We need a mobile lift-assist arm for cartons: air-balanced, guided by hand, with a vacuum gripper. It goes to packing and dispatch halls, where people still lift boxes of up to 50 kg off conveyors and onto pallets. The customer is usually the plant's own maintenance team. They roll it to whichever line needs it, set it up themselves and keep it running with ordinary stock parts. Plan on 60 a year.

It has to take a full 50 kg anywhere in its range. Carton tops are 400 by 500 mm or larger and lie between 450 and 1,600 mm above the floor. At all those heights we want 1.8 m of reach from the middle of the machine, and it must work all the way round. Pipes and lamps hang at 3.4 m. Nothing may be bolted down, the floors aren't quite level, and while working it may stand on no more than 2 by 2 m. Two people have to push it, so keep it under 600 kg. One operator should be able to raise, lower and steer a balanced carton with no more than 50 N. There is shop air at 6 bar and a 230 V, 16 A socket at each line. The halls are dry but full of cardboard dust, and cartons leak.

What worries customers most is failure. If air or mains goes, the carton must not come down with a crash, and it must stay on long enough to be set down from full height. If a carton tears off, the arm must not fly up at the operator. Parked without air, the arm stays where it was left. I want one stop button in the operator's reach and another on the base.

**Design reasoning**

**What the load asks of the arm**

The worst case is 50 kg at full reach, over the side of the base. The carton itself gives 490 N. I also allow about 50 kg for elbow, forearm and gripper, since they hang nearly as far out.

A rope balancer would be lighter, but a carton on a rope swings, and the rope can't push it sideways onto a pallet. So the arm is rigid. A single lifting bar would tilt the elbow's axis as it rises: at 33° of tilt, 490 N on a 0.9 m forearm runs downhill with 490 x 0.9 x sin 33° = 240 N m. Two parallel bars keep that axis upright at every height. The operator then swings three vertical swivels by hand, and only the lift needs power.

The bars are 1,300 mm long and go from 33° down to 38° up, which gives 1,508 mm of lift. Bars of 900 mm would give 1,044 mm over the same angles, and I need 1,150. The elbow stands 145 mm beyond the bars and the forearm is 900 mm, so level reach is 2,345 mm. The cup lips hang 986 mm below the upper tip pin; with the head pivot at 2,065 mm they travel from 371 to 1,879 mm above the floor.

**Floating it on air**

With the arm level, weight and carton ask about 1,510 N m at the head. A cylinder behind the mast pulls down on a 320 mm tail. A 125 bore with a 32 rod has 11,470 mm² on the rod side; at 0.5 MPa, less 5 % for the seals, it gives 0.5 x 11,470 x 0.95 x 0.32 = 1,740 N m. A 100 bore with a 25 rod gives about 1,120 N m, which is too little. The stroke used is 371 of 375 mm.

A sealed limiter holds the pressure to 0.5 MPa, so the arm can lift no more than about 70 kg, or 75 if the seals took nothing. That protects the base from tipping.

A blocking valve sits in the cylinder's own port and shuts without pilot air, so no hose carries the load at rest. While the arm floats, a hose-burst valve in its inlet shuts if the hose tears. For a torn-off carton, a dump valve in a second port drops the rod side to the no-load 0.24 MPa. A flow fuse on the other side of the piston traps air if the current has gone too.

**Standing without bolts**

I estimate 340 kg over the middle of the base. On the castors, 392 mm out, that resists with 340 x 0.392 = 133 kg m. Carton and arm ask 50 x 1.95 + 50 x 1.6 = 178, so it would tip. Four outriggers put the jacks 650 mm to each side: 340 x 0.65 = 221 kg m against 50 x 1.7 + 50 x 1.35 = 153. A 16 mm deck and a 12 mm foot plate serve as low ballast.

Each beam is 40 x 50 x 4 tube in S355, and 150 mm of it stay in the sleeve. Even if one jack took the whole 4.6 kN, its 245 mm overhang would bring about 140 MPa. Each jack winds separately, to suit the floor.

**Swivels, brakes and stops**

Each swivel has two opposed tapered roller bearings, set by a locknut to a slight drag. The slew takes about 2.1 kN m of tilt at the rated load; over the 126 mm between its cups that is 17 kN, moderate for a 65 mm bearing. Elbow and wrist use 45 and 30 mm bearings.

None has a motor, so each gets a spring-applied, air-released disc brake. The slew's 2 kN at 128 mm radius holds 2 x 0.35 x 2,000 x 0.128 = 179 N m; elbow and wrist hold 54 and 42. The calipers float on their guides, so they clamp the disc without bending it.

Hoses cross the swivels outside, so turning must end somewhere. Two buffers and the arm between them would cost the slew 82° of its turn. The struck piece is therefore a loose ring that travels 41° each way, which gives the mast exactly one turn. The elbow turns 135° each way, the wrist 165°.

**Holding a leaking carton**

Four 78 mm cups have 19,100 mm² over their lips; at 80 kPa that is 1.5 kN, three times the carton's weight. They span 358 by 410 mm, inside the smallest carton top. A tank for the vacuum reserve would need room of its own, so I weld the two columns airtight: 7.2 l in the pedestal and 5.2 l in the mast.

A load cell under the handlebar weighs only gripper and carton. The cups let go only when both release toggles are held and the carton rests on something. A dry vane pump on the deck has a filter ahead of it for the dust.

**Making sixty**

Sixty a year doesn't justify patterns or dies. The structure is sawn tube, laser-cut plate and turned rings, welded and painted. Welding pulls such pieces out of true, so flanges are faced and bearing seats bored afterwards. Deck, pedestal plates and head are S235; mast tube, bars and the housings of slew and elbow are S355. Pins are 42CrMo4, spindles and the wrist's housing C45. The gripper frame is sawn 6063 profile, which keeps weight off the arm's end and lets fitters move the cups. Boxes are folded 1.5 mm sheet. Cylinder, valves, bearings, pump, castors and electrics are bought.

The vacuum hose follows the lower bar and the control conduit the upper one, with loops at elbow and wrist. Wires and brake air run inside the forearm; the air ends at the wrist brake, the wires at a plug-in distributor by the handlebar.

Deck, pedestal and pump go together first. The swivels are built on the bench, where their drag can be felt. Slew unit, mast, head, bars, elbow, cylinder, forearm, wrist and gripper follow, then the cabinet, and hoses and wires last. In service the slew buffers unscrew from outside, the cylinder comes off with two pins, and a bleed button empties it first. Even empty it holds the arm up at the end of its stroke, so the gripper is first let down on a trestle that comes with each machine. The trestle is 420 mm high, 49 mm above the cups' lowest point, so the 32 mm cups can't sink as far as the stroke's end. Its top of 500 by 500 mm takes all four, and it is built for 150 kg; the arm rests on it with 0.24 x 11,470 x 320 / 1,300 = 678 N.

**Check against the brief**

- 50 kg: met on torque, 1,740 against 1,510 N m. Toward the ends of travel the cylinder's lever shrinks, but the load's lever shrinks with it. In the upper bar I estimate 259 MPa against 355, to be tested. That covers a single lift; how many lifts its welds stand has to be worked out before release. Leaky cartons are a shortfall: over 25 kg the controls lift only if the pump reaches 80 kPa of vacuum, so a heavy carton that leaks more is refused. The ejector below should let this limit fall; how far is to be worked out.
- Carton heights and size: met, 371 to 1,879 mm, and 358 by 410 mm over the cups.
- Reach: met, 2,069 mm at the very top, where it is shortest. One whole turn: met.
- Headroom: met, 3,003 mm with the arm fully up.
- Floor space: met, 1.39 m over the jack feet and 1.69 m over their knobs at the worst angle.
- Nothing bolted down, uneven floor: the four jacks level it, and each winds about 75 mm further down where the floor falls away, until its bar meets the nut. Stability is to be tested.
- Dust: lip seals on the swivels, sealed bearings in the bars and a vacuum filter; their life is to be tested.
- Stock parts: met for bearings, seals, valves and cups; missed for the lift cylinder, which is ordered with a second port, one for its gauge and a cap on its friction, for the pump, which also has a second port, and for the spring-applied brake cylinders. Tees could replace all three ports; would the buyer take a spare set of brake cylinders with each machine?
- Mass: 420 kg estimated, to be weighed; a fifth more would still be under 600.
- Hand force: missed on paper. Seal friction of 5 % is 236 N at the cylinder, or 236 x 320 / 1,300 = 58 N at the carton. I specify a low-friction cylinder, and the order caps its friction at 80 N. The 50 N at the carton allow 50 x 1,300 / 320 = 203 N at the piston, and the booster's error takes its share: 0.01 MPa off is 0.01 x 11,470 = 115 N, which makes 195 with the 80. But one pressure doesn't float the arm evenly: over the brief's heights the cylinder's lever, set against the load's, strays 1.2 % either way, or 0.012 x 4,700 = 56 N. That makes 251 N, or 62 N at the carton, so the controls must trim the pressure to the arm's height, with an angle sensor added at the head. Whether a maker promises 80 N has to be asked, and the real figure is to be tested. So is the force to steer, which comes from the swivels' drag and the hoses.
- 6 bar and 230 V: met; the machine needs 0.5 of the 0.6 MPa and draws about 4 A of the 16.
- Loss of air: the blocking valve traps the cylinder's air, the brakes close, and the pump keeps the carton on. Until the air returns, it can be lowered only at the cylinder: the rod lock asked for below is released by hand first, and then the bleed button is pressed. The other way round, arm and carton would drop. They would also drop if the trapped air had seeped away behind the lock, so a gauge in the cylinder's head must first show that the rod side still carries: 0.24 MPa for the arm alone, 0.41 with 50 kg. To be tested.
- Loss of mains: a buffer module runs the controls for 45 s. I estimate that 50 kg stay on for 20 s without the pump and 25 kg for 9 s, against 3.7 s to set down from the top. To be tested. This is far from the five minutes of EN 13155, which leaking cartons don't allow with a reserve of this size. An ejector on the shop air must therefore take over when the pump stops; its size is to be worked out, and so is how long the air main lasts if a power cut stops the compressor too.
- Torn-off carton: an estimated rise of 140 to 180 mm, but 360 to 470 mm with no current at all. To be tested.
- Parked arm: met at the three swivels, which the spring brakes hold without a carton on slopes up to 12 % (the elbow has 54 N m, and forearm and gripper, even if they were 50 kg at the forearm's end, would ask only 490 x 0.9 = 441 N m times the slope); missed at the lift, which has no brake and rests on trapped air alone. How far it sinks overnight is to be tested. The brief allows no sinking, so a spring-applied, air-released lock must grip the piston rod, and let go only once the cylinder is back at pressure. It also stops the rise without current, but needs a hand release and a longer cylinder, whose foot pin must sit lower: with the arm up, only 22 mm are free under the rod's nut. The clevis has just 31 mm of air below it, so how the mast's foot makes room has to be worked out.
- Two stop buttons: met, on gripper and base.

The weakness I can't accept is that nothing senses whether the outriggers are out and the jacks down. On its castors the machine tips with a full load at full reach, and only the operator's discipline prevents it. Switches on all four beams and jacks must bar the load pressure until every jack is out and bearing. How a switch tells a bearing jack from a hanging one has to be worked out: the ball has only 0.5 mm of play in its foot. They may only bar the next lift, never take the pressure from a hanging carton: at full reach over one jack the opposite one comes off the floor, because a quarter of 440 kg is 110, and the load's 217 kg m over the 1.84 m diagonal take off 118. The margin on the jacks is also an estimate to be tested: it would take 90 to 98 kg to tip the machine, depending on its final weight, against the limiter's 70 to 75.

**A tipping base and a sinking arm**

The model that follows has no switches on beams and jacks, no rod lock, no ejector and no angle sensor to trim the lift's pressure. These four hold up its release, and so does the open question of how long the upper bar's welds last. The trestle isn't in the model either, and is still to be drawn.

design.py (build123d, millimetres) builds the pieces and their assembly, and ends with product, the parts list, where each made piece names the folder of its shop programs. Part 1 of 6:

FILE: design.py
"""Mobile pneumatic balancing manipulator, 50 kg, with a vacuum gripper for cartons."""

import math
from collections import namedtuple
from functools import cache

from build123d import *


# ---- Links and pose
PIVOT_Z, PIVOT_GAP = 2065, 145
BAR, TAIL, ELBOW_OUT, FOREARM = 1300, 320, 145, 900
SLEW, DIP, ELBOW, WRIST = -14, 24.5, 118, 35  # degrees as drawn; elbow and wrist from straight
SLEW_HALF, LIFT_DOWN, LIFT_UP, ELBOW_HALF, WRIST_HALF = 180, 33, 38, 135, 165  # travel from the middle, level or straight; 1,508 mm of lift

# ---- Trolley
DECK, DECK_T, DECK_CORNER, DECK_Z = 900, 16, 20, 144
DECK_TOP = DECK_Z + DECK_T
CASTOR_AT, CASTOR_HOLES, CASTOR_PLATE, CASTOR_TRAIL, AXLE_DROP = 392, (84, 71), (108, 95, 4), 35, 86
CASTOR_TURNS = (-5, -78, 8, 10)
WHEEL_D, WHEEL_W, HUB_D, AXLE_D, FORK_OUT = 100, 32, 74, 12, 23
SLEEVE, SLEEVE_WALL, SLEEVE_FROM, SLEEVE_L = (50, 60), 4.5, 375, 300
BEAM, BEAM_WALL, BEAM_L = (40, 50), 4, 395  # length to the jack's axis
BEAM_TRAVEL, BEAM_LOCK_R, BEAM_SLOT = 180, 640, 11
JACK_R, JACK_NUT_D, JACK_NUT_L, JACK_TAP_L = 920, 45, 88, 40
JACK_M, JACK_BAR_D, JACK_L, JACK_THREAD_L, JACK_Z, JACK_HOLE_Z = 24, 22, 343, 303, 5, 326
JACK_FOOT_D, JACK_FOOT_H, JACK_BOSS_D = 86, 22, 36
BALL_D, BALL_L, NECK_D, NECK_END, SOCKET_D, SOCKET_ANGLE = 16, 9, 11, 20, 16.5, 118  # the jack's ball end, and its seat in the foot
FOOT_PIN_D, FOOT_PIN_L, FOOT_PIN_Y, FOOT_PIN_Z = 3, 30, 7.5, 16  # it passes beside the neck, and keeps the foot on
TOMMY_D, TOMMY_L, TOMMY_THREAD, KNOB_D, KNOB_FLAT = 12, 200, 14, 32, 13
TOMMY_OFF = TOMMY_L / 2 - KNOB_FLAT - JACK_BAR_D / 2  # slid through until a knob meets the screw
TOMMY_TURNS = (59, -75, 110, -83)
POST, POST_WALL, POST_X, POST_Y, POST_LEAN, POST_L = 40, 4, 325, 195, 10.5, 750
GRIP_D, GRIP_WALL, GRIP_L, GRIP_SEAT = 34, 2.5, 700, 9
PUMP_Y, PUMP_BASE, PUMP_HOLES, PUMP_AXIS = -405, (396, 200, 28), (350, 176), 112
SHELF, SHELF_T = (440, 220), 10

# ---- Pedestal, mast and head
FOOT, FOOT_T, FOOT_CORNER, FOOT_PITCH = 500, 12, 20, 200
FOOT_TOP = DECK_TOP + FOOT_T
PEDESTAL_D, MAST_D, COLUMN_WALL = 140, 114, 8
GUSSET_T, GUSSET_H, GUSSET_L = 12, 295, 185
FLANGE_D, FLANGE_T, FLANGE_R, FLANGE_BOLTS = 215, 20, 92, 6
PEDESTAL_TOP, MAST_Z, HEAD_Z = 786, 1025, 1755
HOUSING_PILOT, MAST_PILOT, PILOT_H, PILOT_PLAY, BORED_PLAY, LEAD_IN = 120, 70, 5, 0.4, 0.1, 1  # play in a laser-cut hole, and in a bored one
DOWEL_D, DOWEL_L, DOWEL_PASS = 8, 20, 6.2
SLEW_BODY_D, SLEW_NECK_D, SLEW_COLLAR_D, SLEW_COLLAR_T = 140, 138, 170, 10
SLEW_DISC_R, SLEW_DISC_Z, SLEW_DISC_SCREW_R = 140, 925, 78
DRIVER_PASS = 13  # holes in the slew disc over the pedestal's bolts
RESERVE_Z, RESERVE_D, RESERVE_BORE, RESERVE_FROM, RESERVE_L, RESERVE_TAP = 1492, 20, 11.8, 48, 68, 13  # the port of the mast, whose tube is the vacuum reserve
PEDESTAL_PORT_Z, PEDESTAL_PORT_FROM = 300, 61  # the pedestal's tube is the second reserve
BRACKET_L, BRACKET_W, BRACKET_CORNER = 385, 190, 40
RIB_T, RIB_H, PAD = 12, 55, (100, 80, 12)
CYL_X, CYL_Z, EYE_T, EYE_R, EYE_BASE = 270, 1110, 25, 26, 80
CYL_PIN_D, BUSH_D, CLEVIS_W, CLIP_GROOVE, CLIP_T = 20, 24, 70, 19, 1.2
CHEEK_T, CHEEK_GAP, HEAD_W, HEAD_TOP, HEAD_CORNER = 15, 104, 150, 2240, 22
CHEEK_OUT = CHEEK_GAP / 2 + CHEEK_T
CHEEK_BEVEL = 8  # for a weld that lies flush, clear of the bolts' heads
TIE_T, TIE_Z = 12, 2205
SADDLE_T, SADDLE_W, SADDLE_Z, SADDLE_SCREW_X, TANK_FACE = 15, 210, (1340, 1520), 90, 70
TANK_D, TANK_Y, TANK_Z, TANK_L = 159, 156, 1265, 330
TANK_INLET_TURN, TANK_INLET_Z = 40, 50

# ---- Tie-rod lift cylinder, 125 bore, 375 stroke; its rod thread and ports are those of ISO 15552; heights from its foot pin
CYL_BORE, CYL_OD, ROD_D, ROD_M, CYL_CAP, CYL_CAP_T, TIE_ROD_PITCH = 125, 140, 32, 27, 155, 38, 124
PORT_D, PORT_PITCH, PORT_L = 21, 1.814, 14  # G1/2
G38, G14, PIPE_PITCH, PIPE_L = 16.7, 13.2, 1.337, 9  # G3/8 and G1/4 of ISO 228, and the length of a fitting's thread
BARREL_Z, BARREL_L, NOSE_L, PISTON_L, CUSHION_T = 93, 445, 36, 60, 5
CUSHION_M, CUSHION_L = 8, 12  # the thread of a cushioning screw
LIFT_GAUGE_X, LIFT_GAUGE_D, LIFT_GAUGE_L = 30, 40, 30  # beside the head's cushioning screw; it shows the rod side's pressure
PORT_STUB, RISE_VALVE_L, BURST_VALVE_L = 11, 20, 28  # a G1/2 fitting's thread, and the lengths of the two flow fuses
ROD_EYE_D, ROD_EYE_W, ROD_EYE_L, ROD_THREAD_L, ROD_NUT_H = 70, 37, 110, 54, 14

# ---- Parallelogram
UPPER_TUBE, UPPER_WALL, LOWER_TUBE, LOWER_WALL = 50, 5, 45, 4
BOSS_D, BOSS_L, BOSS_BORE = 70, 100, 46
PIN_D, BEARING_D, BEARING_W, RACE_D = 25, 52, 18, 33.6  # double-row ball bearing 4205
PIN_END = CHEEK_OUT - 0.5  # short of the caps, so that they clamp the inner rings
CAP_D, CAP_T, CAP_PILOT, CAP_NOSE, CAP_SCREW_R, CAP_SCREWS = 72, 10, 35, 32, 26, 4
TAIL_HALF, TAIL_END_R, TAIL_NOSE, TAIL_NOSE_HALF = 55, 35, 380, 20
TAIL_PIN_D, TAIL_HEAD_D, TAIL_BOLT_M, STRIP_T, STRIP_L, STRIP_X = 30, 48, 16, 6, 200, 45
TAIL_OUT = UPPER_TUBE / 2 + CHEEK_T
RUNNING, OUTER_PRESS, INNER_PRESS = 0.03, 0.03, 0.02  # off a pin's diameter; off an outer ring's seat (N7); onto a fixed cone's seat (m5)

# ---- Swivels: bearing bore, outside, height, cone and cup width; seal land and width; nut, tab washer and its keyway; lengths down the spindle
Swivel = namedtuple("Swivel", "d D T B C land seal pitch nut_d nut_h washer keyway gap drop span")
SLEW_UNIT = Swivel(65, 100, 23, 23, 17.5, 80, 10, 2, 85, 12, 1.5, 10, 2, 15, 126)  # 32013, KM 13, MB 13
ELBOW_UNIT = Swivel(45, 75, 20, 20, 15.5, 55, 8, 1.5, 65, 10, 1.25, 8, 2, 12, 36)  # 32009, KM 9, MB 9
WRIST_UNIT = Swivel(30, 55, 17, 17, 13, 40, 7, 1.5, 45, 7, 1.25, 6, 1, 10, 24)  # 32006, KM 6, MB 6
KEYWAY_DEPTH = 3.5
SLEW_HEAD_Z = MAST_Z - FLANGE_T

# ---- Elbow and forearm; elbow heights from the upper tip pin
TIP_Z = PIVOT_Z - BAR * math.sin(math.radians(DIP))
ELBOW_X = -BAR * math.cos(math.radians(DIP)) - ELBOW_OUT
ELBOW_BODY_D, ELBOW_FOOT, ELBOW_HEAD, ELBOW_CHEEK_TOP, ELBOW_FRONT, ELBOW_EAR_R = 110, -67, 43, 30, 60, 42
ELBOW_FLANGE_D, ELBOW_FLANGE_T, ELBOW_SCREW_R, ELBOW_SCREW_TURNS = 155, 18, 64, (50, 90, 130, 230, 270, 310)
ELBOW_DISC_R, ELBOW_DISC_SCREW_R, ELBOW_DISC_TURNS = 115, 66, (22, 158, 202, 338)
ARM_PLATE_T, LUG_T, LUG_W, LUG_X, LUG_H = 15, 15, 64, 50, 30
ARM_PLATE_Z = ELBOW_HEAD + ELBOW_FLANGE_T
FOREARM_Z = ARM_PLATE_Z + ARM_PLATE_T + LUG_H
TUBE_D, FOREARM_WALL, DROP_WALL, FOREARM_BACK, FOREARM_BEND = 48, 5, 4, 64, 150
OUTLET_D, OUTLET_TURN = 22, 20

# ---- End stops of slew and elbow: screwed-on polyurethane buffers, which give a quarter of their length
Stop = namedtuple("Stop", "r face half reach d m stud")  # a buffer's face: radius, degrees off the middle; the striker's half angle and reach; the buffer's diameter and stud
BUFFER_L, BUFFER_PLATE, STRIKER_HALF = 50, 3, 11
SLEW_STOP = Stop(130, 32, 9, 155, 50, 10, 16)  # it takes 49 J; 50 kg at full reach and 1 m/s bring 45 J, and press with 7.5 kN
ELBOW_STOP = Stop(118, 180 - ELBOW_HALF - STRIKER_HALF, STRIKER_HALF, 128, 40, 8, 12)  # it takes 43 J; they bring 38 J, and press with 6.5 kN
KEY_Z, KEY_T, KEY_D, KEY_SEAT_D, KEY_PLAY, KEY_ROOT = 963, 20, 160, 135, 0.6, (100, 24)  # the slew's stop key, a ring on the housing's neck; its arm's root: radius, degrees
KEY_TRAVEL, KEY_TURN = SLEW_HALF - 180 + SLEW_STOP.face + SLEW_STOP.half, 40  # degrees from the middle of its notch: each way, and as drawn
NOTCH_R, NOTCH_W, NOTCH_CORNER, TOOTH_HALF = 58, 15, 4.5, 11
KEY_CLIP_Z, KEY_CLIP_GROOVE, KEY_CLIP_T, KEY_CLIP_W = KEY_Z + KEY_T + 0.5, 131, 4, 4.15  # DIN 471, 135 x 4
BRIDGE_Z, BRIDGE_T, BRIDGE_X, BRIDGE_NOSE = 57, 20, (148, 178), ELBOW_DISC_R + 2  # the disc goes down past its nose

# ---- Wrist; heights from the spindle's shoulder
WRIST_DROP = 290  # below the forearm's centre line
WRIST_FLANGE_D, WRIST_HEAD_T, WRIST_SCREW_R, WRIST_SCREWS, CARRIER_T = 108, 11, 43, 6, 6
TUBE_FLANGE_T, TUBE_PILOT, TUBE_PILOT_H, TUBE_SOCKET = 15, 55, 3, 5
WRIST_BODY_D, WRIST_NECK_D, WRIST_COLLAR_D, WRIST_COLLAR_T, WRIST_FOOT, WRIST_FOOT_T = 72, 78, 102, 10, -87, 17
WRIST_DISC_R, WRIST_DISC_Z, WRIST_DISC_SCREW_R, WRIST_STOP_R, WRIST_STOP_D, WRIST_STOP_DEPTH = 92, -4, 45.5, 33.5, 6, 5
STOP_PLAY, WRIST_STOP_HOLE = 1, 5.98  # reamed under size for the m6 stop pin

# ---- Floating brakes, applied by springs and released by air; x from the disc's rim outward, z from its middle
DISC_T, LINING_D, LINING_T, LINING_X, AIR_GAP = 4, 22, 3, -12, 1
Brake = namedtuple("Brake", "bore height width inner outer pitch screw guide_x guide_y guide_d guide_m thread spring wire")  # cylinder, caliper, their screws, guides and springs
ARM_BRAKE = Brake(40, 42, 52, -38, 33, 40, 5, 23, 15, 10, 8, 13, 14, 1.2)  # 0.75 kN: 54 N m at the elbow, 42 at the wrist
SLEW_BRAKE = Brake(63, 52, 77, -50, 50, 60, 6, 38, 24, 12, 10, 16, 16, 1.6)  # 2 kN: 179 N m
CALIPER_TOP, CALIPER_FOOT = 15, -18
JAW_IN, THROAT_X, THROAT_FOOT, PLUNGER_D, PLUNGER_FOOT = -25, 3, -7, 24, -16
THROAT_TOP = DISC_T / 2 + AIR_GAP + LINING_T
GUIDE_L, SPRING_POCKET, SPRING_FREE, SPRING_COILS = 35, 15, 29, 5
GUIDE_BUSH_L, GUIDE_BUSH_WALL, GUIDE_RELIEF = 15, 1, 0.5  # the first guide runs in two PTFE-lined bushes; the second carries the spring, and only keeps the caliper from turning
FLOAT = GUIDE_L - (CALIPER_TOP - CALIPER_FOOT)
PORT_TURNS = {"slew": -90, "elbow": 90, "wrist": 0}
HANGER, HANGER_X, HANGER_SCREWS, HANGER_FLANGE = (80, 84), 152, (44, 56), 20

# ---- Gripper and handlebar; heights from the wrist spindle's shoulder
FRAME_TOP, FRAME_L, FRAME_W, FRAME_X, CROSS_Y = -634, 420, 400, 65, 70
RAIL_W, RAIL_H, RAIL_CORE, SLOT_MOUTH, SLOT_LIP, SLOT_W, SLOT_DEPTH = 20, 40, 4.2, 6.2, 1.8, 11, 6.5  # 20 series, slot 6
TOOL_PLATE, TOOL_PLATE_X, TOOL_SCREW_X, CELL_T = (150, 160, 10), -20, (-70, 40), 20
CELL_HUB_D, CELL_HUB_T, CELL_PILOT, CELL_SCREW_R, CELL_THREAD, CELL_OUTLET_TURN = 60, 5, 16, 20, 13, 240  # the load cell's hub, under its rim
TOOL_Z = FRAME_TOP + TOOL_PLATE[2] + CELL_T
MANIFOLD_X, MANIFOLD_H, MANIFOLD_W, MANIFOLD_TOP = -76, 54, 24, 30
MANIFOLD_L, MANIFOLD_SCREW_Y, MANIFOLD_PORTS, MANIFOLD_SLOT = 80, 47, (-30, -10, 10, 30), (78, 18)
COLLAR_D, COLLAR_L = 14, 16  # a push-in port for 8 mm tube; its release ring stands clear under the tool plate
CUP_X, CUP_Y, CUP_D, CUP_DROP, CUP_H, CUP_PLATE_T, CUP_SCREW_X = (-70, 210), 166, 78, 168, 32, 5, 16
BRACKET_LEG, BRACKET_T, BRACKET_HOLE = 28, 4, 16
HANDLE_D, HANDLE_WALL, HANDLE_BEND, HANDLE_Y, HANDLE_Z, HANDLE_X = 27, 2.5, 65, 230, -287, -16
HANDLE_REACH, HANDLE_DIP, HANDLE_FALL, HANDLE_SLOPE = 325, 9, 348, 59
CLAMP_W, CLAMP_H, CLAMP_BACK, CLAMP_GAP, CLAMP_EAR, CLAMP_SCREW = 92, 44, 34, 1, 11, (39, 11)
HANDLE_BOX, HANDLE_BOX_AT, HANDLE_BOX_UP, TAB, TAB_PITCH = (60, 156, 62), 184, 19, (15, 24, 4), 100
TOGGLE_AT = (-38, 28)
COVER, COVER_X, COVER_TOP, BOX_PLATE, BOX_PLATE_X = (156, 114, 113), 142, 127, (80, 160, 10), 125
DISPLAY, DISPLAY_AT, LAMP_AT, DIAL_X = (92, 45), 36, (30, 78), -52
COVER_STOP_AT, DISTRIBUTOR, DISTRIBUTOR_UP, DISTRIBUTOR_PITCH = (-25, 76), (60, 50, 18), 7, 44  # the operator's stop button, and the box that the gripper's leads plug into

# ---- Sheet boxes: width, height, depth
SHEET, LID_H, LID_PLAY, LID_SCREW = 1.5, 20, 0.3, 12  # the powder coat takes up half of the play
CABINET, CABINET_Y, CABINET_Z, DOOR_H, DOOR_GAP = (350, 450, 160), -100, 1400, 19, 1
GLAND_DEPTH, ROOF_CONDUIT, ROOF_HOSE, ROOF_PILOT, CANISTER_X = 85, -58, 75, (75, 58), -128
ROOF_DUMP = (100, 40)  # for the dump valve's lead
FLOOR_VACUUM, FLOOR_CABLE, FLOOR_BRAKE, FLOOR_AIR = -135, -62, -28, 68
GAUGES, KNOBS, LATCH_AT, HINGE_Y, HINGE_OUT = [(-63, -54), (47, -54)], [(-63, -145), (47, -145)], (134, -3), (-138, 138), 4
FILTER_AT, FILTER_SCREW_UP, FILTER_SCREW_PITCH, KEEPER = (17, 70), 58, 64, (24, 40, 3)
PANEL, PANEL_T, STANDOFF_L, STANDOFF_D = (300, 400), 4, 7, 16
PANEL_Z = SHEET + STANDOFF_L + PANEL_T
BOOSTER_AT, SOLENOIDS_AT, RELAY_RAIL_AT, LOGIC_RAIL_AT = (75, 0), [(-25, y) for y in (-25, 20, 65)], (-45, -130), (-8, 160)
LIMITER_AT, SENSORS_AT, RESERVE_AT = (122, -60), [(122, -110), (122, 85)], (0, RESERVE_Z - CABINET_Z)
VACUUM_VALVE_AT = (CANISTER_X, RESERVE_AT[1])
SWITCHBOX, SWITCHBOX_X, SWITCHBOX_Z, SWITCHBOX_SCREWS = (210, 260, 95), 80, 600, (55, 100)
BLANKING_D, BLANKING_PITCH = 8, (160, 170)
BOX_SADDLE_T, BOX_SADDLE_W, BOX_SADDLE_IN = 12, 140, 45
SWITCH_PANEL, SWITCH_RAIL_Y, EARTH_AT, LUG_SHEET = (180, 226), 5, (80, -70), 0.8
START_AT, STOP_AT, SWITCH_DEPTH, SIDE_GLAND_Y, FLOOR_GLANDS = -35, 50, 50, -98, (-50, 50)
DIN_RAIL_L, DIN_SCREW_X = 170, 78  # top-hat rail 35 x 7.5, EN 60715

# ---- Hoses
CONDUIT_D, VACUUM_D, BUNDLE_D, BARB_D, HOSE_CLIP_L = 25, 22, 16, 16, 12
UPPER_TIES, LOWER_TIES, FOREARM_TIES, HANDLE_TIES, DROP_TIE = (-590, -1020), (-565, -1070), (220, 720), (100, 262), -190

# ---- What the maker makes: material, finish, pieces
YELLOW, BLUE, GREY, GOLD = "#f0bc0c paint", "#14288c paint", "#c9cbc0 paint", "#a8946a paint"
S235, S355, DC01, C45, TURNING = "mild steel S235", "structural steel S355", "steel DC01", "steel C45", "free-cutting steel 11SMnPb30"
MADE = [
    (S235, BLUE, "Deck", "Pump shelf", "Handle post", "Handle grip", "Pedestal foot", "Pedestal tube", "Pedestal port", "Gusset", "Pedestal flange", "Box saddle"),
    (S355, BLUE, "Outrigger sleeve"),
    (S355, "black paint", "Outrigger beam", "Jack nut"),
    (S235, "zinc steel", "Jack screw", "Tool plate", "Cup plate"),
    ("alloy steel 42CrMo4", "zinc steel", "Tommy bar"),
    (TURNING, "zinc steel", "Jack foot", "Standoff", "Pressing block", "Eye spacer"),
    (DC01, GREY, "Switch box", "Switch box lid"),
    ("galvanised steel DX51D", "zinc steel", "Switch panel", "Valve panel", "Gripper base"),
    (DC01, YELLOW, "Cabinet", "Door", "Door keeper", "Handle box", "Handle box lid", "Gripper cover"),
    (S235, YELLOW, "Housing flange", "Slew collar", "Mast foot", "Mast flange", "Mast port", "Mast rib", "Eye pad", "Cylinder eye", "Mast saddle", "Head cheek", "Head tie", "Elbow cheek", "Stop bridge", "Brake shelf", "Forearm plate", "Forearm lug", "Handlebar", "Handle clamp", "Box tab"),
    (S355, YELLOW, "Slew housing", "Slew stop key", "Mast tube", "Upper bar", "Lower bar", "Pivot boss", "Tail cheek", "Tail strip", "Elbow housing", "Forearm tube", "Tube flange", "Drop tube", "Clamp cap"),
    ("alloy steel 42CrMo4", "blackened steel", "Pivot pin", "Tail pin", "Cylinder pin"),
    (C45, "blackened steel", "Slew spindle", "Elbow spindle", "Wrist spindle", "Pivot cap", "Tail washer", "Wrist housing", "Slew caliper", "Brake caliper", "Brake hanger"),
    (S235, "blackened steel", "Bearing spacer", "Brake carrier", "Box plate"),
    ("stainless steel 304", "stainless steel", "Slew disc", "Elbow disc", "Wrist disc"),
    ("aluminium 6063-T6", "aluminium", "Side rail", "End rail", "Cross rail"),
    ("spring steel", "steel", "Slew caliper spring", "Caliper spring"),
]
MATERIALS = {piece: material for material, _, *pieces in MADE for piece in pieces}

PITCH = {4: 0.7, 5: 0.8, 6: 1, 8: 1.25, 10: 1.5, 12: 1.75, 16: 2, 24: 3}
CLEAR = {4: 4.5, 5: 5.5, 6: 6.6, 8: 9, 10: 11, 12: 13.5, 16: 17.5}
TAPPING_D, TAPPING_PILOT, TAPPING_CLEAR, TAPPING_L = 3.5, 2.8, 4, 9.5
ON, UNDER = (Align.CENTER, Align.CENTER, Align.MIN), (Align.CENTER, Align.CENTER, Align.MAX)
X, Y, Z = Vector(1, 0, 0), Vector(0, 1, 0), Vector(0, 0, 1)
HERE, FLIP, UPRIGHT, ALONG_X = Location(), Rot(180, 0, 0), Rot(90, 0, 0), Rot(0, 90, 0)
SIDES = (-1, 1)


# ---- Patterns and features

def sin(degrees):
    return math.sin(math.radians(degrees))


def cos(degrees):
    return math.cos(math.radians(degrees))


def up(z):
    return Pos(0, 0, z)


def spokes(turns, r, z=0):
    return [Rot(0, 0, turn) * Pos(r, 0, z) for turn in turns]


def ring(count, r, z=0, start=0):
    return spokes([start + 360 * k / count for k in range(count)], r, z)


def grid(dx, dy, z=0):
    """The corners of a rectangle, or the ends of a line if one size is 0."""
    return [Pos(x, y, z) for x in sorted({-dx / 2, dx / 2}) for y in sorted({-dy / 2, dy / 2})]


def facing(way, *point):
    """A place on a wall whose z points out along way; its y lies along the piece's z."""
    return Plane(point, x_dir=Z.cross(way), z_dir=way).location


def on(frames, places):
    """Each of the places in each of the frames."""
    frames, places = ([p] if isinstance(p, Location) else p for p in (frames, places))
    return [frame * place for frame in frames for place in places]


def turn(*profile, at=HERE, mode=Mode.ADD):
    """A profile of (radius, height), revolved."""
    with BuildSketch(Plane(at) * Plane.XZ.location) as section:
        Polygon(*profile, align=None)
    revolve(section.sketch, Axis(at.position, Plane(at).z_dir), mode=mode)


def block(sizes, places=HERE, align=ON, mode=Mode.ADD):
    with Locations(*on(places, HERE)):
        Box(*sizes, align=align, mode=mode)


def stud(d, length, places=HERE):
    with Locations(*on(places, HERE)):
        Cylinder(d / 2, length, align=ON)


def hexagon(across, height, at=HERE):
    with BuildSketch(Plane(at)) as section:
        RegularPolygon(across / 2, 6, major_radius=False)
    extrude(section.sketch, height)


def drill(places, d, depth):
    """Holes that go down from each place."""
    with Locations(*on(places, HERE)):
        Cylinder(d / 2, depth, align=UNDER, mode=Mode.SUBTRACT)


def blind(places, d, depth, core, spare):
    """Finished to d over depth; the drill of the core goes spare further and leaves its point."""
    for place in on(places, HERE):
        turn((0, 0), (d / 2, 0), (d / 2, -depth), (core / 2, -depth), (core / 2, -depth - spare), (0, -depth - spare - 0.3 * core), at=place, mode=Mode.SUBTRACT)


def tap(places, m, depth):
    blind(places, m, depth, round(m - PITCH[m] + 0.01, 1), 3 * PITCH[m])


def ream(places, d, depth):
    blind(places, d, depth, round(d - 0.2, 1), 0.5)


def pilot_bore(at, pilot, depth):
    """Bored after welding, with a lead-in."""
    r = (pilot + BORED_PLAY) / 2
    turn((0, 0), (r + LEAD_IN, 0), (r, -LEAD_IN), (r, -depth), (0, -depth), at=at, mode=Mode.SUBTRACT)


def countersink(places, m, depth):
    """For ISO 10642 heads."""
    with Locations(*on(places, HERE)):
        Cone(CLEAR[m] / 2, 1.12 * m, 1.12 * m - CLEAR[m] / 2, align=UNDER, mode=Mode.SUBTRACT)
    drill(places, CLEAR[m], depth)


def sleeve(outside, bore, length, edge=0.5):
    """A turned ring with broken edges."""
    a, b = bore / 2, outside / 2
    turn((a + edge, 0), (b - edge, 0), (b, edge), (b, length - edge), (b - edge, length), (a + edge, length), (a, length - edge), (a, edge))


def round_tube(d, wall, length):
    with BuildSketch() as section:
        Circle(d / 2)
        Circle(d / 2 - wall, mode=Mode.SUBTRACT)
    extrude(section.sketch, length)


def box_tube(w, h, wall, start, end):
    """Along x; w lies along y. The outer corners have 1.5 walls of radius."""
    with BuildSketch(Plane.YZ.offset(start)) as section:
        RectangleRounded(w, h, 1.5 * wall)
        RectangleRounded(w - 2 * wall, h - 2 * wall, 0.5 * wall, mode=Mode.SUBTRACT)
    extrude(section.sketch, end - start)


def bent_tube(corners, radius, d, wall):
    with BuildLine() as path:
        FilletPolyline(*corners, radius=radius)
    with BuildSketch(Plane(corners[0], z_dir=Vector(corners[1]) - Vector(corners[0]))) as section:
        Circle(d / 2)
        Circle(d / 2 - wall, mode=Mode.SUBTRACT)
    sweep(section.sketch, path.line)


def plate(w, h, t, corner=3, at=(0, 0)):
    with BuildSketch() as outline:
        with Locations(at):
            RectangleRounded(w, h, corner)
    extrude(outline.sketch, t)


def tray(w, h, depth):
    """A floor with four walls folded up at a radius of one thickness; the corners are TIG welded."""
    bend = 2 * SHEET
    block((w - 2 * bend, h - 2 * bend, SHEET))
    for angle, (reach, length) in zip((0, 90, 180, 270), ((w / 2, h), (h / 2, w)) * 2):
        with BuildSketch(Plane(Rot(0, 0, angle) * UPRIGHT)) as corner:
            with Locations((reach - bend, bend)):
                Circle(bend)
                Circle(SHEET, mode=Mode.SUBTRACT)
                Rectangle(bend, bend, align=(Align.MIN, Align.MAX), mode=Mode.INTERSECT)
        extrude(corner.sketch, length / 2 - bend, both=True)
        block((SHEET, length - 2 * SHEET - 0.4, depth - bend), Rot(0, 0, angle) * Pos(reach - SHEET / 2, 0, bend))


def pierce(places, d):
    drill(places, d, SHEET)


def lid_size(box, way=1):
    """Of a lid that slips over the box, or into it."""
    return (*(size + way * 2 * (SHEET + LID_PLAY) for size in box[:2]), LID_H)


def rim_screws(box, z, pitch=0):
    """On the two walls across the box's y."""
    return [facing(Y * side, x, side * box[1] / 2, z) for side in SIDES for x in sorted({-pitch / 2, pitch / 2})]


def stop_groove(r, pin, half, depth):
    """A stop pin meets its ends after half degrees each way."""
    reach = half - math.degrees(STOP_PLAY / 2 / r)
    with BuildSketch() as groove:
        SlotArc(Edge.make_circle(r, start_angle=-reach, end_angle=reach), pin + STOP_PLAY)
    extrude(groove.sketch, depth, dir=Z, mode=Mode.SUBTRACT)


def sector(inner, outer, half, corner=0):
    """Of a ring, half degrees to each side of +x."""
    with BuildSketch() as outline:
        with BuildLine():
            arcs = [CenterArc((0, 0), r, -half, 2 * half) for r in (inner, outer)]
            for end in (0, 1):
                Line(arcs[0] @ end, arcs[1] @ end)
        make_face()
        if corner:
            fillet(outline.vertices(), corner)
    return outline.sketch


def stop_notch():
    """In the slew housing's neck, for the stop key's tooth."""
    return sector(NOTCH_R, NOTCH_R + NOTCH_W, KEY_TRAVEL + TOOTH_HALF, NOTCH_CORNER).rotate(Axis.Z, 180)


def buffer_seats(stop, z):
    """The buffers' faces lie in planes through the axis, so the striker meets them flat."""
    return [Rot(0, 0, side * stop.face) * facing(Y * side, stop.r, -side * BUFFER_L, z) for side in SIDES]


def seat(unit, k):
    """Depths down a spindle: 0 the upper cone's back, 1 and 2 the cups' backs, 3 the lower cone's back, 4 and 5 the nut's faces, 6 the end."""
    return -sum((unit.drop, unit.T, unit.span, unit.T, unit.washer, unit.nut_h, 3)[: k + 1])


def keyway_length(unit):
    return seat(unit, 3) - seat(unit, 6) + unit.keyway / 2 + 1


def journal(unit):
    """From the bottom up: the nut's thread and the sliding cone's seat, the fixed cone's seat, the shoulder, the seal's land."""
    end, r, tight, land = seat(unit, 6), unit.d / 2, (unit.d + INNER_PRESS) / 2, unit.land / 2
    return [(0, end), (r - 1.5, end), (r, end + 1.5), (r, seat(unit, 1) - 2), (tight, seat(unit, 1)), (tight, seat(unit, 0)), (land - 1, seat(unit, 0)), (land, seat(unit, 0) + 2), (land, 0)]


def spindle(unit, flange_d, flange_t, pilot_d, pilot_h):
    """In one piece with its flange; the keyway takes the tab of an MB washer."""
    rim, pilot, top = flange_d / 2, pilot_d / 2, flange_t + pilot_h
    turn(*journal(unit), (rim - 1, 0), (rim, 1), (rim, flange_t - 1), (rim - 1, flange_t), (pilot, flange_t), (pilot, top - 1), (pilot - 1, top), (0, top))
    with BuildSketch(Plane(facing(X, unit.d / 2, 0, seat(unit, 6)))) as keyway:
        SlotOverall(2 * keyway_length(unit), unit.keyway, rotation=90)
    extrude(keyway.sketch, -KEYWAY_DEPTH, mode=Mode.SUBTRACT)


def housing_bore(unit, foot):
    """From the top down: the seat of seal and upper cup, the shoulder, the seat of the lower cup."""
    r, shoulder = (unit.D - OUTER_PRESS) / 2, unit.D / 2 - round(0.11 * (unit.D - unit.d))
    return [(r + 1, -unit.gap), (r, -unit.gap - 1), (r, seat(unit, 1)), (shoulder, seat(unit, 1)), (shoulder, seat(unit, 2)), (r, seat(unit, 2)), (r, foot + 1), (r + 1, foot)]


def guides(brake):
    return on(Pos(brake.guide_x, 0, 0), grid(0, 2 * brake.guide_y))


def puck_holes(brake):
    return on(Pos(LINING_X, 0, 0), grid(brake.pitch, brake.pitch))


def brake_port(brake):
    return facing(X, brake.width / 2 + 14, 0, -brake.height / 2)


# ---- Places that two or more pieces share
CORNERS = spokes((-45, 45, 135, 225), 0)
CASTORS = [Pos(x * CASTOR_AT, y * CASTOR_AT, 0) for x, y in ((1, -1), (1, 1), (-1, 1), (-1, -1))]
FOOT_SCREWS = [Pos(x * FOOT_PITCH, y * FOOT_PITCH, 0) for x in (-1, 0, 1) for y in (-1, 0, 1) if x or y]
FLANGE_HOLES, FLANGE_DOWEL, HEAD_DOWELS = ring(FLANGE_BOLTS, FLANGE_R), spokes([30], FLANGE_R), ring(2, FLANGE_R, start=30)
MAST_HOLES, MAST_DOWEL = ring(FLANGE_BOLTS, FLANGE_R, start=30), spokes([180], FLANGE_R)
SLEW_DISC_HOLES = ring(6, SLEW_DISC_SCREW_R, start=30)
HANGER_AT = Pos(HANGER_X, 0, SLEW_DISC_Z + CALIPER_TOP)
HANGER_HOLES = on(Pos(HANGER_X, 0, 0), grid(*HANGER_SCREWS))
SLEW_BUFFERS, ELBOW_BUFFERS = buffer_seats(SLEW_STOP, KEY_Z + KEY_T / 2), buffer_seats(ELBOW_STOP, BRIDGE_Z + BRIDGE_T / 2)
SOCKET_TIP = JACK_Z + BALL_D / 2 * (1 - 1 / sin(SOCKET_ANGLE / 2))
SOCKET_FLOOR = SOCKET_TIP + SOCKET_D / 2 / math.tan(math.radians(SOCKET_ANGLE / 2))
TANK_INLET = Rot(0, 0, TANK_INLET_TURN) * facing(X, TANK_D / 2 + 8, 0, TANK_INLET_Z)
TANK_DRAIN, TANK_RELIEF = up(-14) * FLIP, Pos(-24, 0, TANK_L + 14)
CAP_HOLES = ring(CAP_SCREWS, CAP_SCREW_R, start=45)
ELBOW_HOLES, ELBOW_DOWEL = spokes(ELBOW_SCREW_TURNS, ELBOW_SCREW_R), spokes([110], ELBOW_SCREW_R)
ELBOW_DISC_HOLES = spokes(ELBOW_DISC_TURNS, ELBOW_DISC_SCREW_R)
WRIST_HOLES, WRIST_DOWEL = ring(WRIST_SCREWS, WRIST_SCREW_R, start=30), spokes([180], WRIST_SCREW_R + 2)
WRIST_DISC_HOLES = ring(6, WRIST_DISC_SCREW_R, start=30)
CLAMP_HOLES = [facing(X, 0, y * CLAMP_SCREW[0], CLAMP_H / 2 + z * CLAMP_SCREW[1]) for y in SIDES for z in SIDES]
TOOL_HOLES = [Pos(x, side * CROSS_Y, 0) for x in TOOL_SCREW_X for side in SIDES]
MANIFOLD_HOLES = grid(0, 2 * MANIFOLD_SCREW_Y)
CELL_HOLES, CELL_DOWEL = ring(4, CELL_SCREW_R, start=45), spokes([0], CELL_SCREW_R + 2)
BOX_PLATE_HOLES, BASE_HOLES = grid(BOX_PLATE[0] - 24, 2 * CROSS_Y), grid(0, 60)
CUP_PLATE_HOLES = on(Pos(0, (FRAME_W - RAIL_W) / 2 - CUP_Y, 0), grid(2 * CUP_SCREW_X, 0))
CABINET_HOLES = [Pos(side * SADDLE_SCREW_X, z - CABINET_Z, 0) for z in SADDLE_Z for side in SIDES]
SWITCHBOX_HOLES = grid(2 * SWITCHBOX_SCREWS[0], 2 * SWITCHBOX_SCREWS[1])
DIN_HOLES, DEVICE_FEET = grid(2 * DIN_SCREW_X, 0), grid(76, 0)
DEVICES, SMALL_DEVICES = [Pos(*at) for at in (BOOSTER_AT, *SOLENOIDS_AT)], [Pos(*at) for at in (LIMITER_AT, *SENSORS_AT)]
SMALL_FEET, VALVE_FEET = grid(36, 0), [Pos(side * 14, side * 45, 0) for side in SIDES]
PANEL_SCREWS = on(DEVICES, DEVICE_FEET) + on(SMALL_DEVICES, SMALL_FEET) + on(Pos(*VACUUM_VALVE_AT), VALVE_FEET)
BOOSTER_EXHAUST = facing(X, 28, 0, 28)
DISTRIBUTOR_HOLES = on(up(DISTRIBUTOR[2]), grid(DISTRIBUTOR_PITCH, 0))
DISTRIBUTOR_SEAT = facing(-X, -CLAMP_BACK, 0, CLAMP_H / 2 + DISTRIBUTOR_UP)
DISTRIBUTOR_SOCKETS = [facing(way, x, y, DISTRIBUTOR[2] / 2) for way, x, y in ((Y, -20, DISTRIBUTOR[1] / 2), (-Y, -20, -DISTRIBUTOR[1] / 2), (-Y, 20, -DISTRIBUTOR[1] / 2), (X, DISTRIBUTOR[0] / 2, 8), (-X, -DISTRIBUTOR[0] / 2, 8))]  # arm, instruments, load cell, handles
HINGE_HOLES = [(-11, 11), (11, 11)]
CANISTER_HOLES = grid(70, 0)
BEAM_Y = BEAM[0] / 2 - (SLEEVE[0] / 2 - SLEEVE_WALL)  # the lock screw draws the beam to this side
BEAM_Z = DECK_TOP + SLEEVE[1] - SLEEVE_WALL - BEAM[1] / 2
HANDLE_KNEE = Vector(HANDLE_X + HANDLE_REACH * cos(HANDLE_DIP), 0, -HANDLE_REACH * sin(HANDLE_DIP))
HANDLE_WAY = Vector(cos(HANDLE_SLOPE), 0, -sin(HANDLE_SLOPE))
HANDLE_HALF = [Vector(HANDLE_X, CLAMP_W / 2, 0), Vector(HANDLE_X, HANDLE_Y, 0), HANDLE_KNEE + Y * HANDLE_Y, HANDLE_KNEE + HANDLE_WAY * HANDLE_FALL + Y * HANDLE_Y]
HANDLE_PATH = [Vector(p.X, -p.Y, p.Z) for p in HANDLE_HALF] + HANDLE_HALF[::-1]
FOREARM_END = WRIST_HEAD_T + CARRIER_T + TUBE_FLANGE_T - TUBE_SOCKET - WRIST_DROP
FOREARM_PATH = [Vector(-FOREARM_BACK, 0, 0), Vector(FOREARM, 0, 0), Vector(FOREARM, 0, FOREARM_END)]
OUTLET = Pos(FOREARM - FOREARM_BEND, 0, -FOREARM_BEND) * Rot(0, -OUTLET_TURN, 0) * Pos(FOREARM_BEND - TUBE_D / 2, 0, 0) * Rot(0, -90, 0)
DROP_FROM = TOOL_Z + TUBE_FLANGE_T - TUBE_SOCKET
DROP_L = WRIST_FOOT - TUBE_FLANGE_T + TUBE_SOCKET - DROP_FROM


def roof(box, x, depth):
    return facing(Y, x, box[1] / 2, depth)


def floor(box, x, depth):
    return facing(-Y, x, -box[1] / 2, depth)


CABINET_SMALL_GLANDS = [roof(CABINET, ROOF_HOSE, GLAND_DEPTH), *(floor(CABINET, x, GLAND_DEPTH) for x in (FLOOR_CABLE, FLOOR_BRAKE, FLOOR_AIR))]
CONDUIT_GLAND, VACUUM_GLAND, PILOT_GLAND = roof(CABINET, ROOF_CONDUIT, GLAND_DEPTH), floor(CABINET, FLOOR_VACUUM, GLAND_DEPTH), roof(CABINET, *ROOF_PILOT)
CANISTER_SEAT, DUMP_GLAND = roof(CABINET, CANISTER_X, GLAND_DEPTH), roof(CABINET, *ROOF_DUMP)
FILTER_SEAT = facing(X, CABINET[0] / 2, *FILTER_AT) * Rot(0, 0, -90)
FILTER_HOLES = on(Pos(0, FILTER_SCREW_UP, 0), grid(FILTER_SCREW_PITCH, 0))
SWITCHBOX_GLANDS = [facing(-X, -SWITCHBOX[0] / 2, SIDE_GLAND_Y, SWITCH_DEPTH), *(floor(SWITCHBOX, x, SWITCH_DEPTH) for x in FLOOR_GLANDS)]
START_SEAT, STOP_SEAT = roof(SWITCHBOX, START_AT, SWITCH_DEPTH), roof(SWITCHBOX, STOP_AT, SWITCH_DEPTH)
HANDLE_GLAND, TOGGLE_SEATS = floor(HANDLE_BOX, 0, 26), [Pos(0, y, 0) * FLIP for y in TOGGLE_AT]
DISPLAY_SEAT, LAMP_SEAT = facing(X, COVER[0] / 2, 0, DISPLAY_AT), facing(X, COVER[0] / 2, *LAMP_AT)
COVER_STOP_SEAT = floor(COVER, *COVER_STOP_AT)
COVER_GLANDS = [facing(-X, -COVER[0] / 2, side * 36, 62) for side in SIDES]
DIAL_SEAT = Pos(DIAL_X, 0, 0) * FLIP
COVER_SCREW_Z = COVER_TOP - BOX_PLATE[2] - LID_SCREW


# ---- Trolley

@cache
def make_deck():
    with BuildPart() as deck:
        with BuildSketch() as outline:
            Rectangle(DECK, DECK)
            chamfer(outline.vertices(), DECK_CORNER)
        extrude(amount=DECK_T)
        drill(on(up(DECK_T), FOOT_SCREWS), 12, DECK_T)
        drill(on(CASTORS, grid(*CASTOR_HOLES, DECK_T)), 8, DECK_T)
    return deck.part


@cache
def make_pump_shelf():
    with BuildPart() as shelf:
        plate(*SHELF, SHELF_T, 8)
        drill(grid(*PUMP_HOLES, SHELF_T), 8, SHELF_T)
    return shelf.part


@cache
def make_outrigger_sleeve():
    with BuildPart() as tube:
        box_tube(*SLEEVE, SLEEVE_WALL, 0, SLEEVE_L)
        with BuildSketch(Plane.XZ.offset(SLEEVE[0] / 2)):
            with Locations((BEAM_LOCK_R - SLEEVE_FROM - BEAM_TRAVEL / 2, BEAM_Z - DECK_TOP - SLEEVE[1] / 2)):
                SlotOverall(BEAM_TRAVEL + 8, BEAM_SLOT)  # its ends stop the M8 lock screw
        extrude(amount=-SLEEVE_WALL, mode=Mode.SUBTRACT)
    return tube.part


@cache
def make_outrigger_beam():
    with BuildPart() as beam:
        box_tube(*BEAM, BEAM_WALL, -BEAM_L, -12)
        drill(up(BEAM[1] / 2), JACK_NUT_D, BEAM[1])
        drill(facing(-Y, BEAM_LOCK_R - JACK_R, -BEAM[0] / 2, 0), CLEAR[8], BEAM_WALL)
    return beam.part


@cache
def make_jack_nut():
    with BuildPart() as nut:
        sleeve(JACK_NUT_D, JACK_M, JACK_NUT_L, 1)
        drill(up(JACK_NUT_L), JACK_M + 2, JACK_NUT_L - JACK_TAP_L)
    return nut.part


@cache
def make_jack_screw():
    with BuildPart() as screw:
        turn((0, BALL_D / 2), (BALL_D / 2, BALL_D / 2), (BALL_D / 2, BALL_L), (NECK_D / 2, BALL_L), (NECK_D / 2, NECK_END), (JACK_M / 2 - 2, NECK_END), (JACK_M / 2, NECK_END + 2),
             (JACK_M / 2, JACK_THREAD_L), (JACK_BAR_D / 2, JACK_THREAD_L), (JACK_BAR_D / 2, JACK_L), (0, JACK_L))
        with BuildSketch(Plane.XZ) as ball:
            with Locations((0, BALL_D / 2)):
                Circle(BALL_D / 2)
                Rectangle(BALL_D, BALL_D, align=(Align.MIN, Align.MAX), mode=Mode.INTERSECT)
        revolve(ball.sketch, Axis.Z)
        drill(facing(X, JACK_BAR_D / 2, 0, JACK_HOLE_Z), TOMMY_D + 0.2, JACK_BAR_D)
    return screw.part


@cache
def make_jack_foot():
    """It stands still on the floor while the screw's greased ball turns in its seat."""
    r, boss, rim = SOCKET_D / 2, JACK_BOSS_D / 2, JACK_FOOT_D / 2
    with BuildPart() as foot:
        turn((0, 0), (rim - 1, 0), (rim, 1), (rim, 9), (boss, 13), (boss, JACK_FOOT_H - 1), (boss - 1, JACK_FOOT_H), (r + 1, JACK_FOOT_H), (r, JACK_FOOT_H - 1), (r, SOCKET_FLOOR), (0, SOCKET_TIP))
        drill(facing(X, boss, FOOT_PIN_Y, FOOT_PIN_Z), FOOT_PIN_D, JACK_BOSS_D)
    return foot.part


@cache
def make_tommy_bar():
    with BuildPart() as bar:
        stud(TOMMY_D - 1, TOMMY_L)
        stud(TOMMY_D, TOMMY_THREAD, [HERE, up(TOMMY_L - TOMMY_THREAD)])
    return bar.part


@cache
def make_handle_post():
    with BuildPart() as post:
        box_tube(POST, POST, POST_WALL, -POST, POST_L - GRIP_D / 2 + GRIP_SEAT)
        split(bisect_by=Plane((0, 0, 0), z_dir=(cos(POST_LEAN), 0, sin(POST_LEAN))))
        drill(facing(Y, POST_L, POST / 2, 0), GRIP_D, POST)
    return post.part


@cache
def make_handle_grip():
    with BuildPart() as grip:
        round_tube(GRIP_D, GRIP_WALL, GRIP_L)
    return grip.part


@cache
def make_pedestal_foot():
    with BuildPart() as foot:
        with BuildSketch() as outline:
            Rectangle(FOOT, FOOT)
            chamfer(outline.vertices(), FOOT_CORNER)
        extrude(amount=FOOT_T)
        drill(on(up(FOOT_T), FOOT_SCREWS), CLEAR[12], FOOT_T)
    return foot.part


@cache
def make_gusset():
    with BuildPart() as gusset:
        with BuildSketch():
            Polygon((10, 0), (GUSSET_L, 0), (GUSSET_L, 20), (30, GUSSET_H), (0, GUSSET_H), (0, 10), align=None)
        extrude(amount=GUSSET_T)
    return gusset.part


@cache
def make_pedestal_tube():
    """Welded tight between foot and flange, it holds 7.2 l of vacuum."""
    with BuildPart() as tube:
        round_tube(PEDESTAL_D, COLUMN_WALL, PEDESTAL_TOP - FLANGE_T - FOOT_TOP)
        drill(facing(-Y, 0, -PEDESTAL_D / 2, PEDESTAL_PORT_Z - FOOT_TOP), RESERVE_D, 2 * COLUMN_WALL)
    return tube.part


def flange_holes(bolts=FLANGE_HOLES, dowels=FLANGE_DOWEL):
    drill(on(up(FLANGE_T), bolts), CLEAR[12], FLANGE_T)
    drill(on(up(FLANGE_T), dowels), DOWEL_D, FLANGE_T)


@cache
def make_pedestal_flange():
    with BuildPart() as flange:
        stud(FLANGE_D, FLANGE_T)
        pilot_bore(up(FLANGE_T), HOUSING_PILOT, PILOT_H + 1)
        flange_holes()
    return flange.part


@cache
def make_box_saddle():
    with BuildPart() as saddle:
        plate(SWITCHBOX_X - BOX_SADDLE_IN, BOX_SADDLE_W, BOX_SADDLE_T, at=((SWITCHBOX_X + BOX_SADDLE_IN) / 2, 0))
        drill(up(BOX_SADDLE_T), PEDESTAL_D, BOX_SADDLE_T)
        tap([facing(X, SWITCHBOX_X, side * SWITCHBOX_SCREWS[0], BOX_SADDLE_T / 2) for side in SIDES], 6, 15)
    return saddle.part


@cache
def make_switch_box():
    with BuildPart() as box:
        tray(*SWITCHBOX)
        pierce(on(up(SHEET), SWITCHBOX_HOLES), CLEAR[6])
        pierce(grid(*BLANKING_PITCH, SHEET), BLANKING_D)
        pierce(SWITCHBOX_GLANDS, 20.5)
        pierce([START_SEAT, STOP_SEAT], 22.5)
        pierce(rim_screws(SWITCHBOX, SWITCHBOX[2] + 2 * SHEET - LID_SCREW, 170), TAPPING_PILOT)
    return box.part


@cache
def make_switch_box_lid():
    with BuildPart() as lid:
        tray(*lid_size(SWITCHBOX))
        pierce(rim_screws(lid_size(SWITCHBOX), LID_SCREW, 170), TAPPING_CLEAR)
    return lid.part


@cache
def make_switch_panel():
    with BuildPart() as panel:
        plate(*SWITCH_PANEL, PANEL_T, 5)
        drill(on(up(PANEL_T), SWITCHBOX_HOLES), CLEAR[6], PANEL_T)
        drill(on(Pos(0, SWITCH_RAIL_Y, PANEL_T), DIN_HOLES) + [Pos(*EARTH_AT, PANEL_T)], 4, PANEL_T)
    return panel.part

@cache
def make_standoff():
    with BuildPart() as standoff:
        sleeve(STANDOFF_D, 8.5, STANDOFF_L)
    return standoff.part


# ---- Slew unit, mast and head

@cache
def make_slew_housing():
    foot, collar, ledge, clip = (z - SLEW_HEAD_Z for z in (PEDESTAL_TOP, SLEW_DISC_Z - DISC_T / 2 - SLEW_COLLAR_T, KEY_Z, KEY_CLIP_Z))
    pilot, body, neck, key, groove, top = HOUSING_PILOT / 2, SLEW_BODY_D / 2, SLEW_NECK_D / 2, KEY_SEAT_D / 2, KEY_CLIP_GROOVE / 2, -SLEW_UNIT.gap
    with BuildPart() as housing:
        turn(*housing_bore(SLEW_UNIT, foot - PILOT_H), (pilot - 1, foot - PILOT_H), (pilot, foot - PILOT_H + 1), (pilot, foot + FLANGE_T), (body, foot + FLANGE_T), (body, collar), (neck, collar),
             (neck, ledge), (key, ledge), (key, clip), (groove, clip), (groove, clip + KEY_CLIP_W), (key, clip + KEY_CLIP_W), (key, top - 1), (key - 1, top))
        extrude(up(ledge) * stop_notch(), top - ledge, dir=Z, mode=Mode.SUBTRACT)
    return housing.part


@cache
def make_housing_flange():
    with BuildPart() as flange:
        round_tube(FLANGE_D, (FLANGE_D - HOUSING_PILOT - PILOT_PLAY) / 2, FLANGE_T)
        flange_holes()
    return flange.part


@cache
def make_slew_stop_key():
    """A buffer carries its arm along until its tooth meets the end of the housing's notch. The lost motion makes up for the buffers' width, so the mast makes one whole turn and no more."""
    waist, spread = KEY_ROOT
    root = [((KEY_D / 2 - 1) * cos(spread), (KEY_D / 2 - 1) * sin(spread)), (waist * cos(SLEW_STOP.half), waist * sin(SLEW_STOP.half))]
    with BuildPart() as key:
        with BuildSketch():
            Circle(KEY_D / 2)
            Polygon(*[(x, -y) for x, y in root], *root[::-1], align=None)
            add(sector(KEY_D / 2, SLEW_STOP.reach, SLEW_STOP.half, 4))
            Circle((KEY_SEAT_D + KEY_PLAY) / 2, mode=Mode.SUBTRACT)
            add(sector(NOTCH_R + KEY_PLAY, KEY_D / 2, TOOTH_HALF, NOTCH_CORNER))
        extrude(amount=KEY_T, dir=Z)
    return key.part


@cache
def make_slew_collar():
    with BuildPart() as collar:
        round_tube(SLEW_COLLAR_D, (SLEW_COLLAR_D - SLEW_NECK_D - PILOT_PLAY) / 2, SLEW_COLLAR_T)
        drill(on(up(SLEW_COLLAR_T), SLEW_DISC_HOLES), 6, SLEW_COLLAR_T)
    return collar.part


def brake_disc(r, bore):
    stud(2 * r, DISC_T)
    drill(up(DISC_T), bore, DISC_T)


@cache
def make_slew_disc():
    with BuildPart() as disc:
        brake_disc(SLEW_DISC_R, SLEW_NECK_D + PILOT_PLAY)
        drill(on(up(DISC_T), SLEW_DISC_HOLES), CLEAR[6], DISC_T)
        drill(on(up(DISC_T), FLANGE_HOLES), DRIVER_PASS, DISC_T)
    return disc.part


@cache
def make_slew_spindle():
    with BuildPart() as shaft:
        spindle(SLEW_UNIT, FLANGE_D - 5, FLANGE_T, MAST_PILOT, PILOT_H)
        flange_holes(MAST_HOLES, MAST_DOWEL)
    return shaft.part


@cache
def make_mast_foot():
    half = BRACKET_W / 2
    with BuildPart() as foot:
        with BuildSketch():
            Circle(FLANGE_D / 2)
            Polygon((0, -FLANGE_D / 2), (BRACKET_L - BRACKET_CORNER, -half), (BRACKET_L, BRACKET_CORNER - half), (BRACKET_L, half - BRACKET_CORNER), (BRACKET_L - BRACKET_CORNER, half), (0, FLANGE_D / 2), align=None)
        extrude(amount=FLANGE_T)
        pilot_bore(FLIP, MAST_PILOT, PILOT_H + 1)
        flange_holes(MAST_HOLES, MAST_DOWEL)
        drill(on(up(FLANGE_T), HANGER_HOLES), CLEAR[8], FLANGE_T)
    return foot.part


@cache
def make_mast_tube():
    """Welded tight between foot and flange, it holds 5.2 l of vacuum."""
    with BuildPart() as tube:
        round_tube(MAST_D, COLUMN_WALL, HEAD_Z - MAST_Z - 2 * FLANGE_T)
        drill(facing(-Y, 0, -MAST_D / 2, RESERVE_Z - MAST_Z - FLANGE_T), RESERVE_D, 2 * COLUMN_WALL)
    return tube.part


@cache
def make_mast_port():
    with BuildPart() as port:
        round_tube(RESERVE_D, (RESERVE_D - RESERVE_BORE) / 2, RESERVE_L)
        drill(up(RESERVE_L), G14, RESERVE_TAP)  # G1/4
    return port.part


@cache
def make_mast_flange():
    with BuildPart() as flange:
        stud(FLANGE_D, FLANGE_T)
        flange_holes(dowels=HEAD_DOWELS)
    return flange.part


@cache
def make_mast_rib():
    length = CYL_X - PAD[0] / 2 - MAST_D / 2
    with BuildPart() as rib:
        with BuildSketch():
            Polygon((10, 0), (length, 0), (length, RIB_H - 20), (length - 20, RIB_H), (0, RIB_H), (0, 10), align=None)
        extrude(amount=RIB_T)
    return rib.part


@cache
def make_eye_pad():
    with BuildPart() as pad:
        plate(*PAD, 6)
    return pad.part


@cache
def make_cylinder_eye():
    rise = CYL_Z - MAST_Z - FLANGE_T - PAD[2]
    with BuildPart() as eye:
        with BuildSketch():
            Circle(EYE_R)
            Polygon((-EYE_BASE / 2, -rise), (EYE_BASE / 2, -rise), (EYE_R * cos(15), EYE_R * sin(15)), (-EYE_R * cos(15), EYE_R * sin(15)), align=None)
        extrude(amount=EYE_T)
        drill(up(EYE_T), BUSH_D, EYE_T)
    return eye.part


@cache
def make_cylinder_pin():
    r, end, groove = (CYL_PIN_D - RUNNING) / 2, CLEVIS_W / 2 + 6, CLEVIS_W / 2 + 0.1
    half = [(r, groove), (CLIP_GROOVE / 2, groove), (CLIP_GROOVE / 2, groove + CLIP_T + 0.1), (r, groove + CLIP_T + 0.1), (r, end - 1), (r - 1, end), (0, end)]
    with BuildPart() as pin:
        turn(*[(a, -z) for a, z in half[::-1]], *half)
    return pin.part


@cache
def make_mast_saddle():
    with BuildPart() as saddle:
        plate(SADDLE_W, TANK_FACE - CABINET_Y, SADDLE_T, 4, (0, (TANK_FACE + CABINET_Y) / 2))
        drill(up(SADDLE_T), MAST_D + 0.3, SADDLE_T)
        tap([facing(way, side * SADDLE_SCREW_X, y, SADDLE_T / 2) for way, y in ((-Y, CABINET_Y), (Y, TANK_FACE)) for side in SIDES], 8, 16)
    return saddle.part


def cap_seats():
    """The two pivots of a cheek, the upper one at its origin."""
    pivots = [up(CHEEK_T), Pos(0, -PIVOT_GAP, CHEEK_T)]
    drill(pivots, CAP_PILOT, CHEEK_T)
    drill(on(pivots, CAP_HOLES), 6, CHEEK_T)
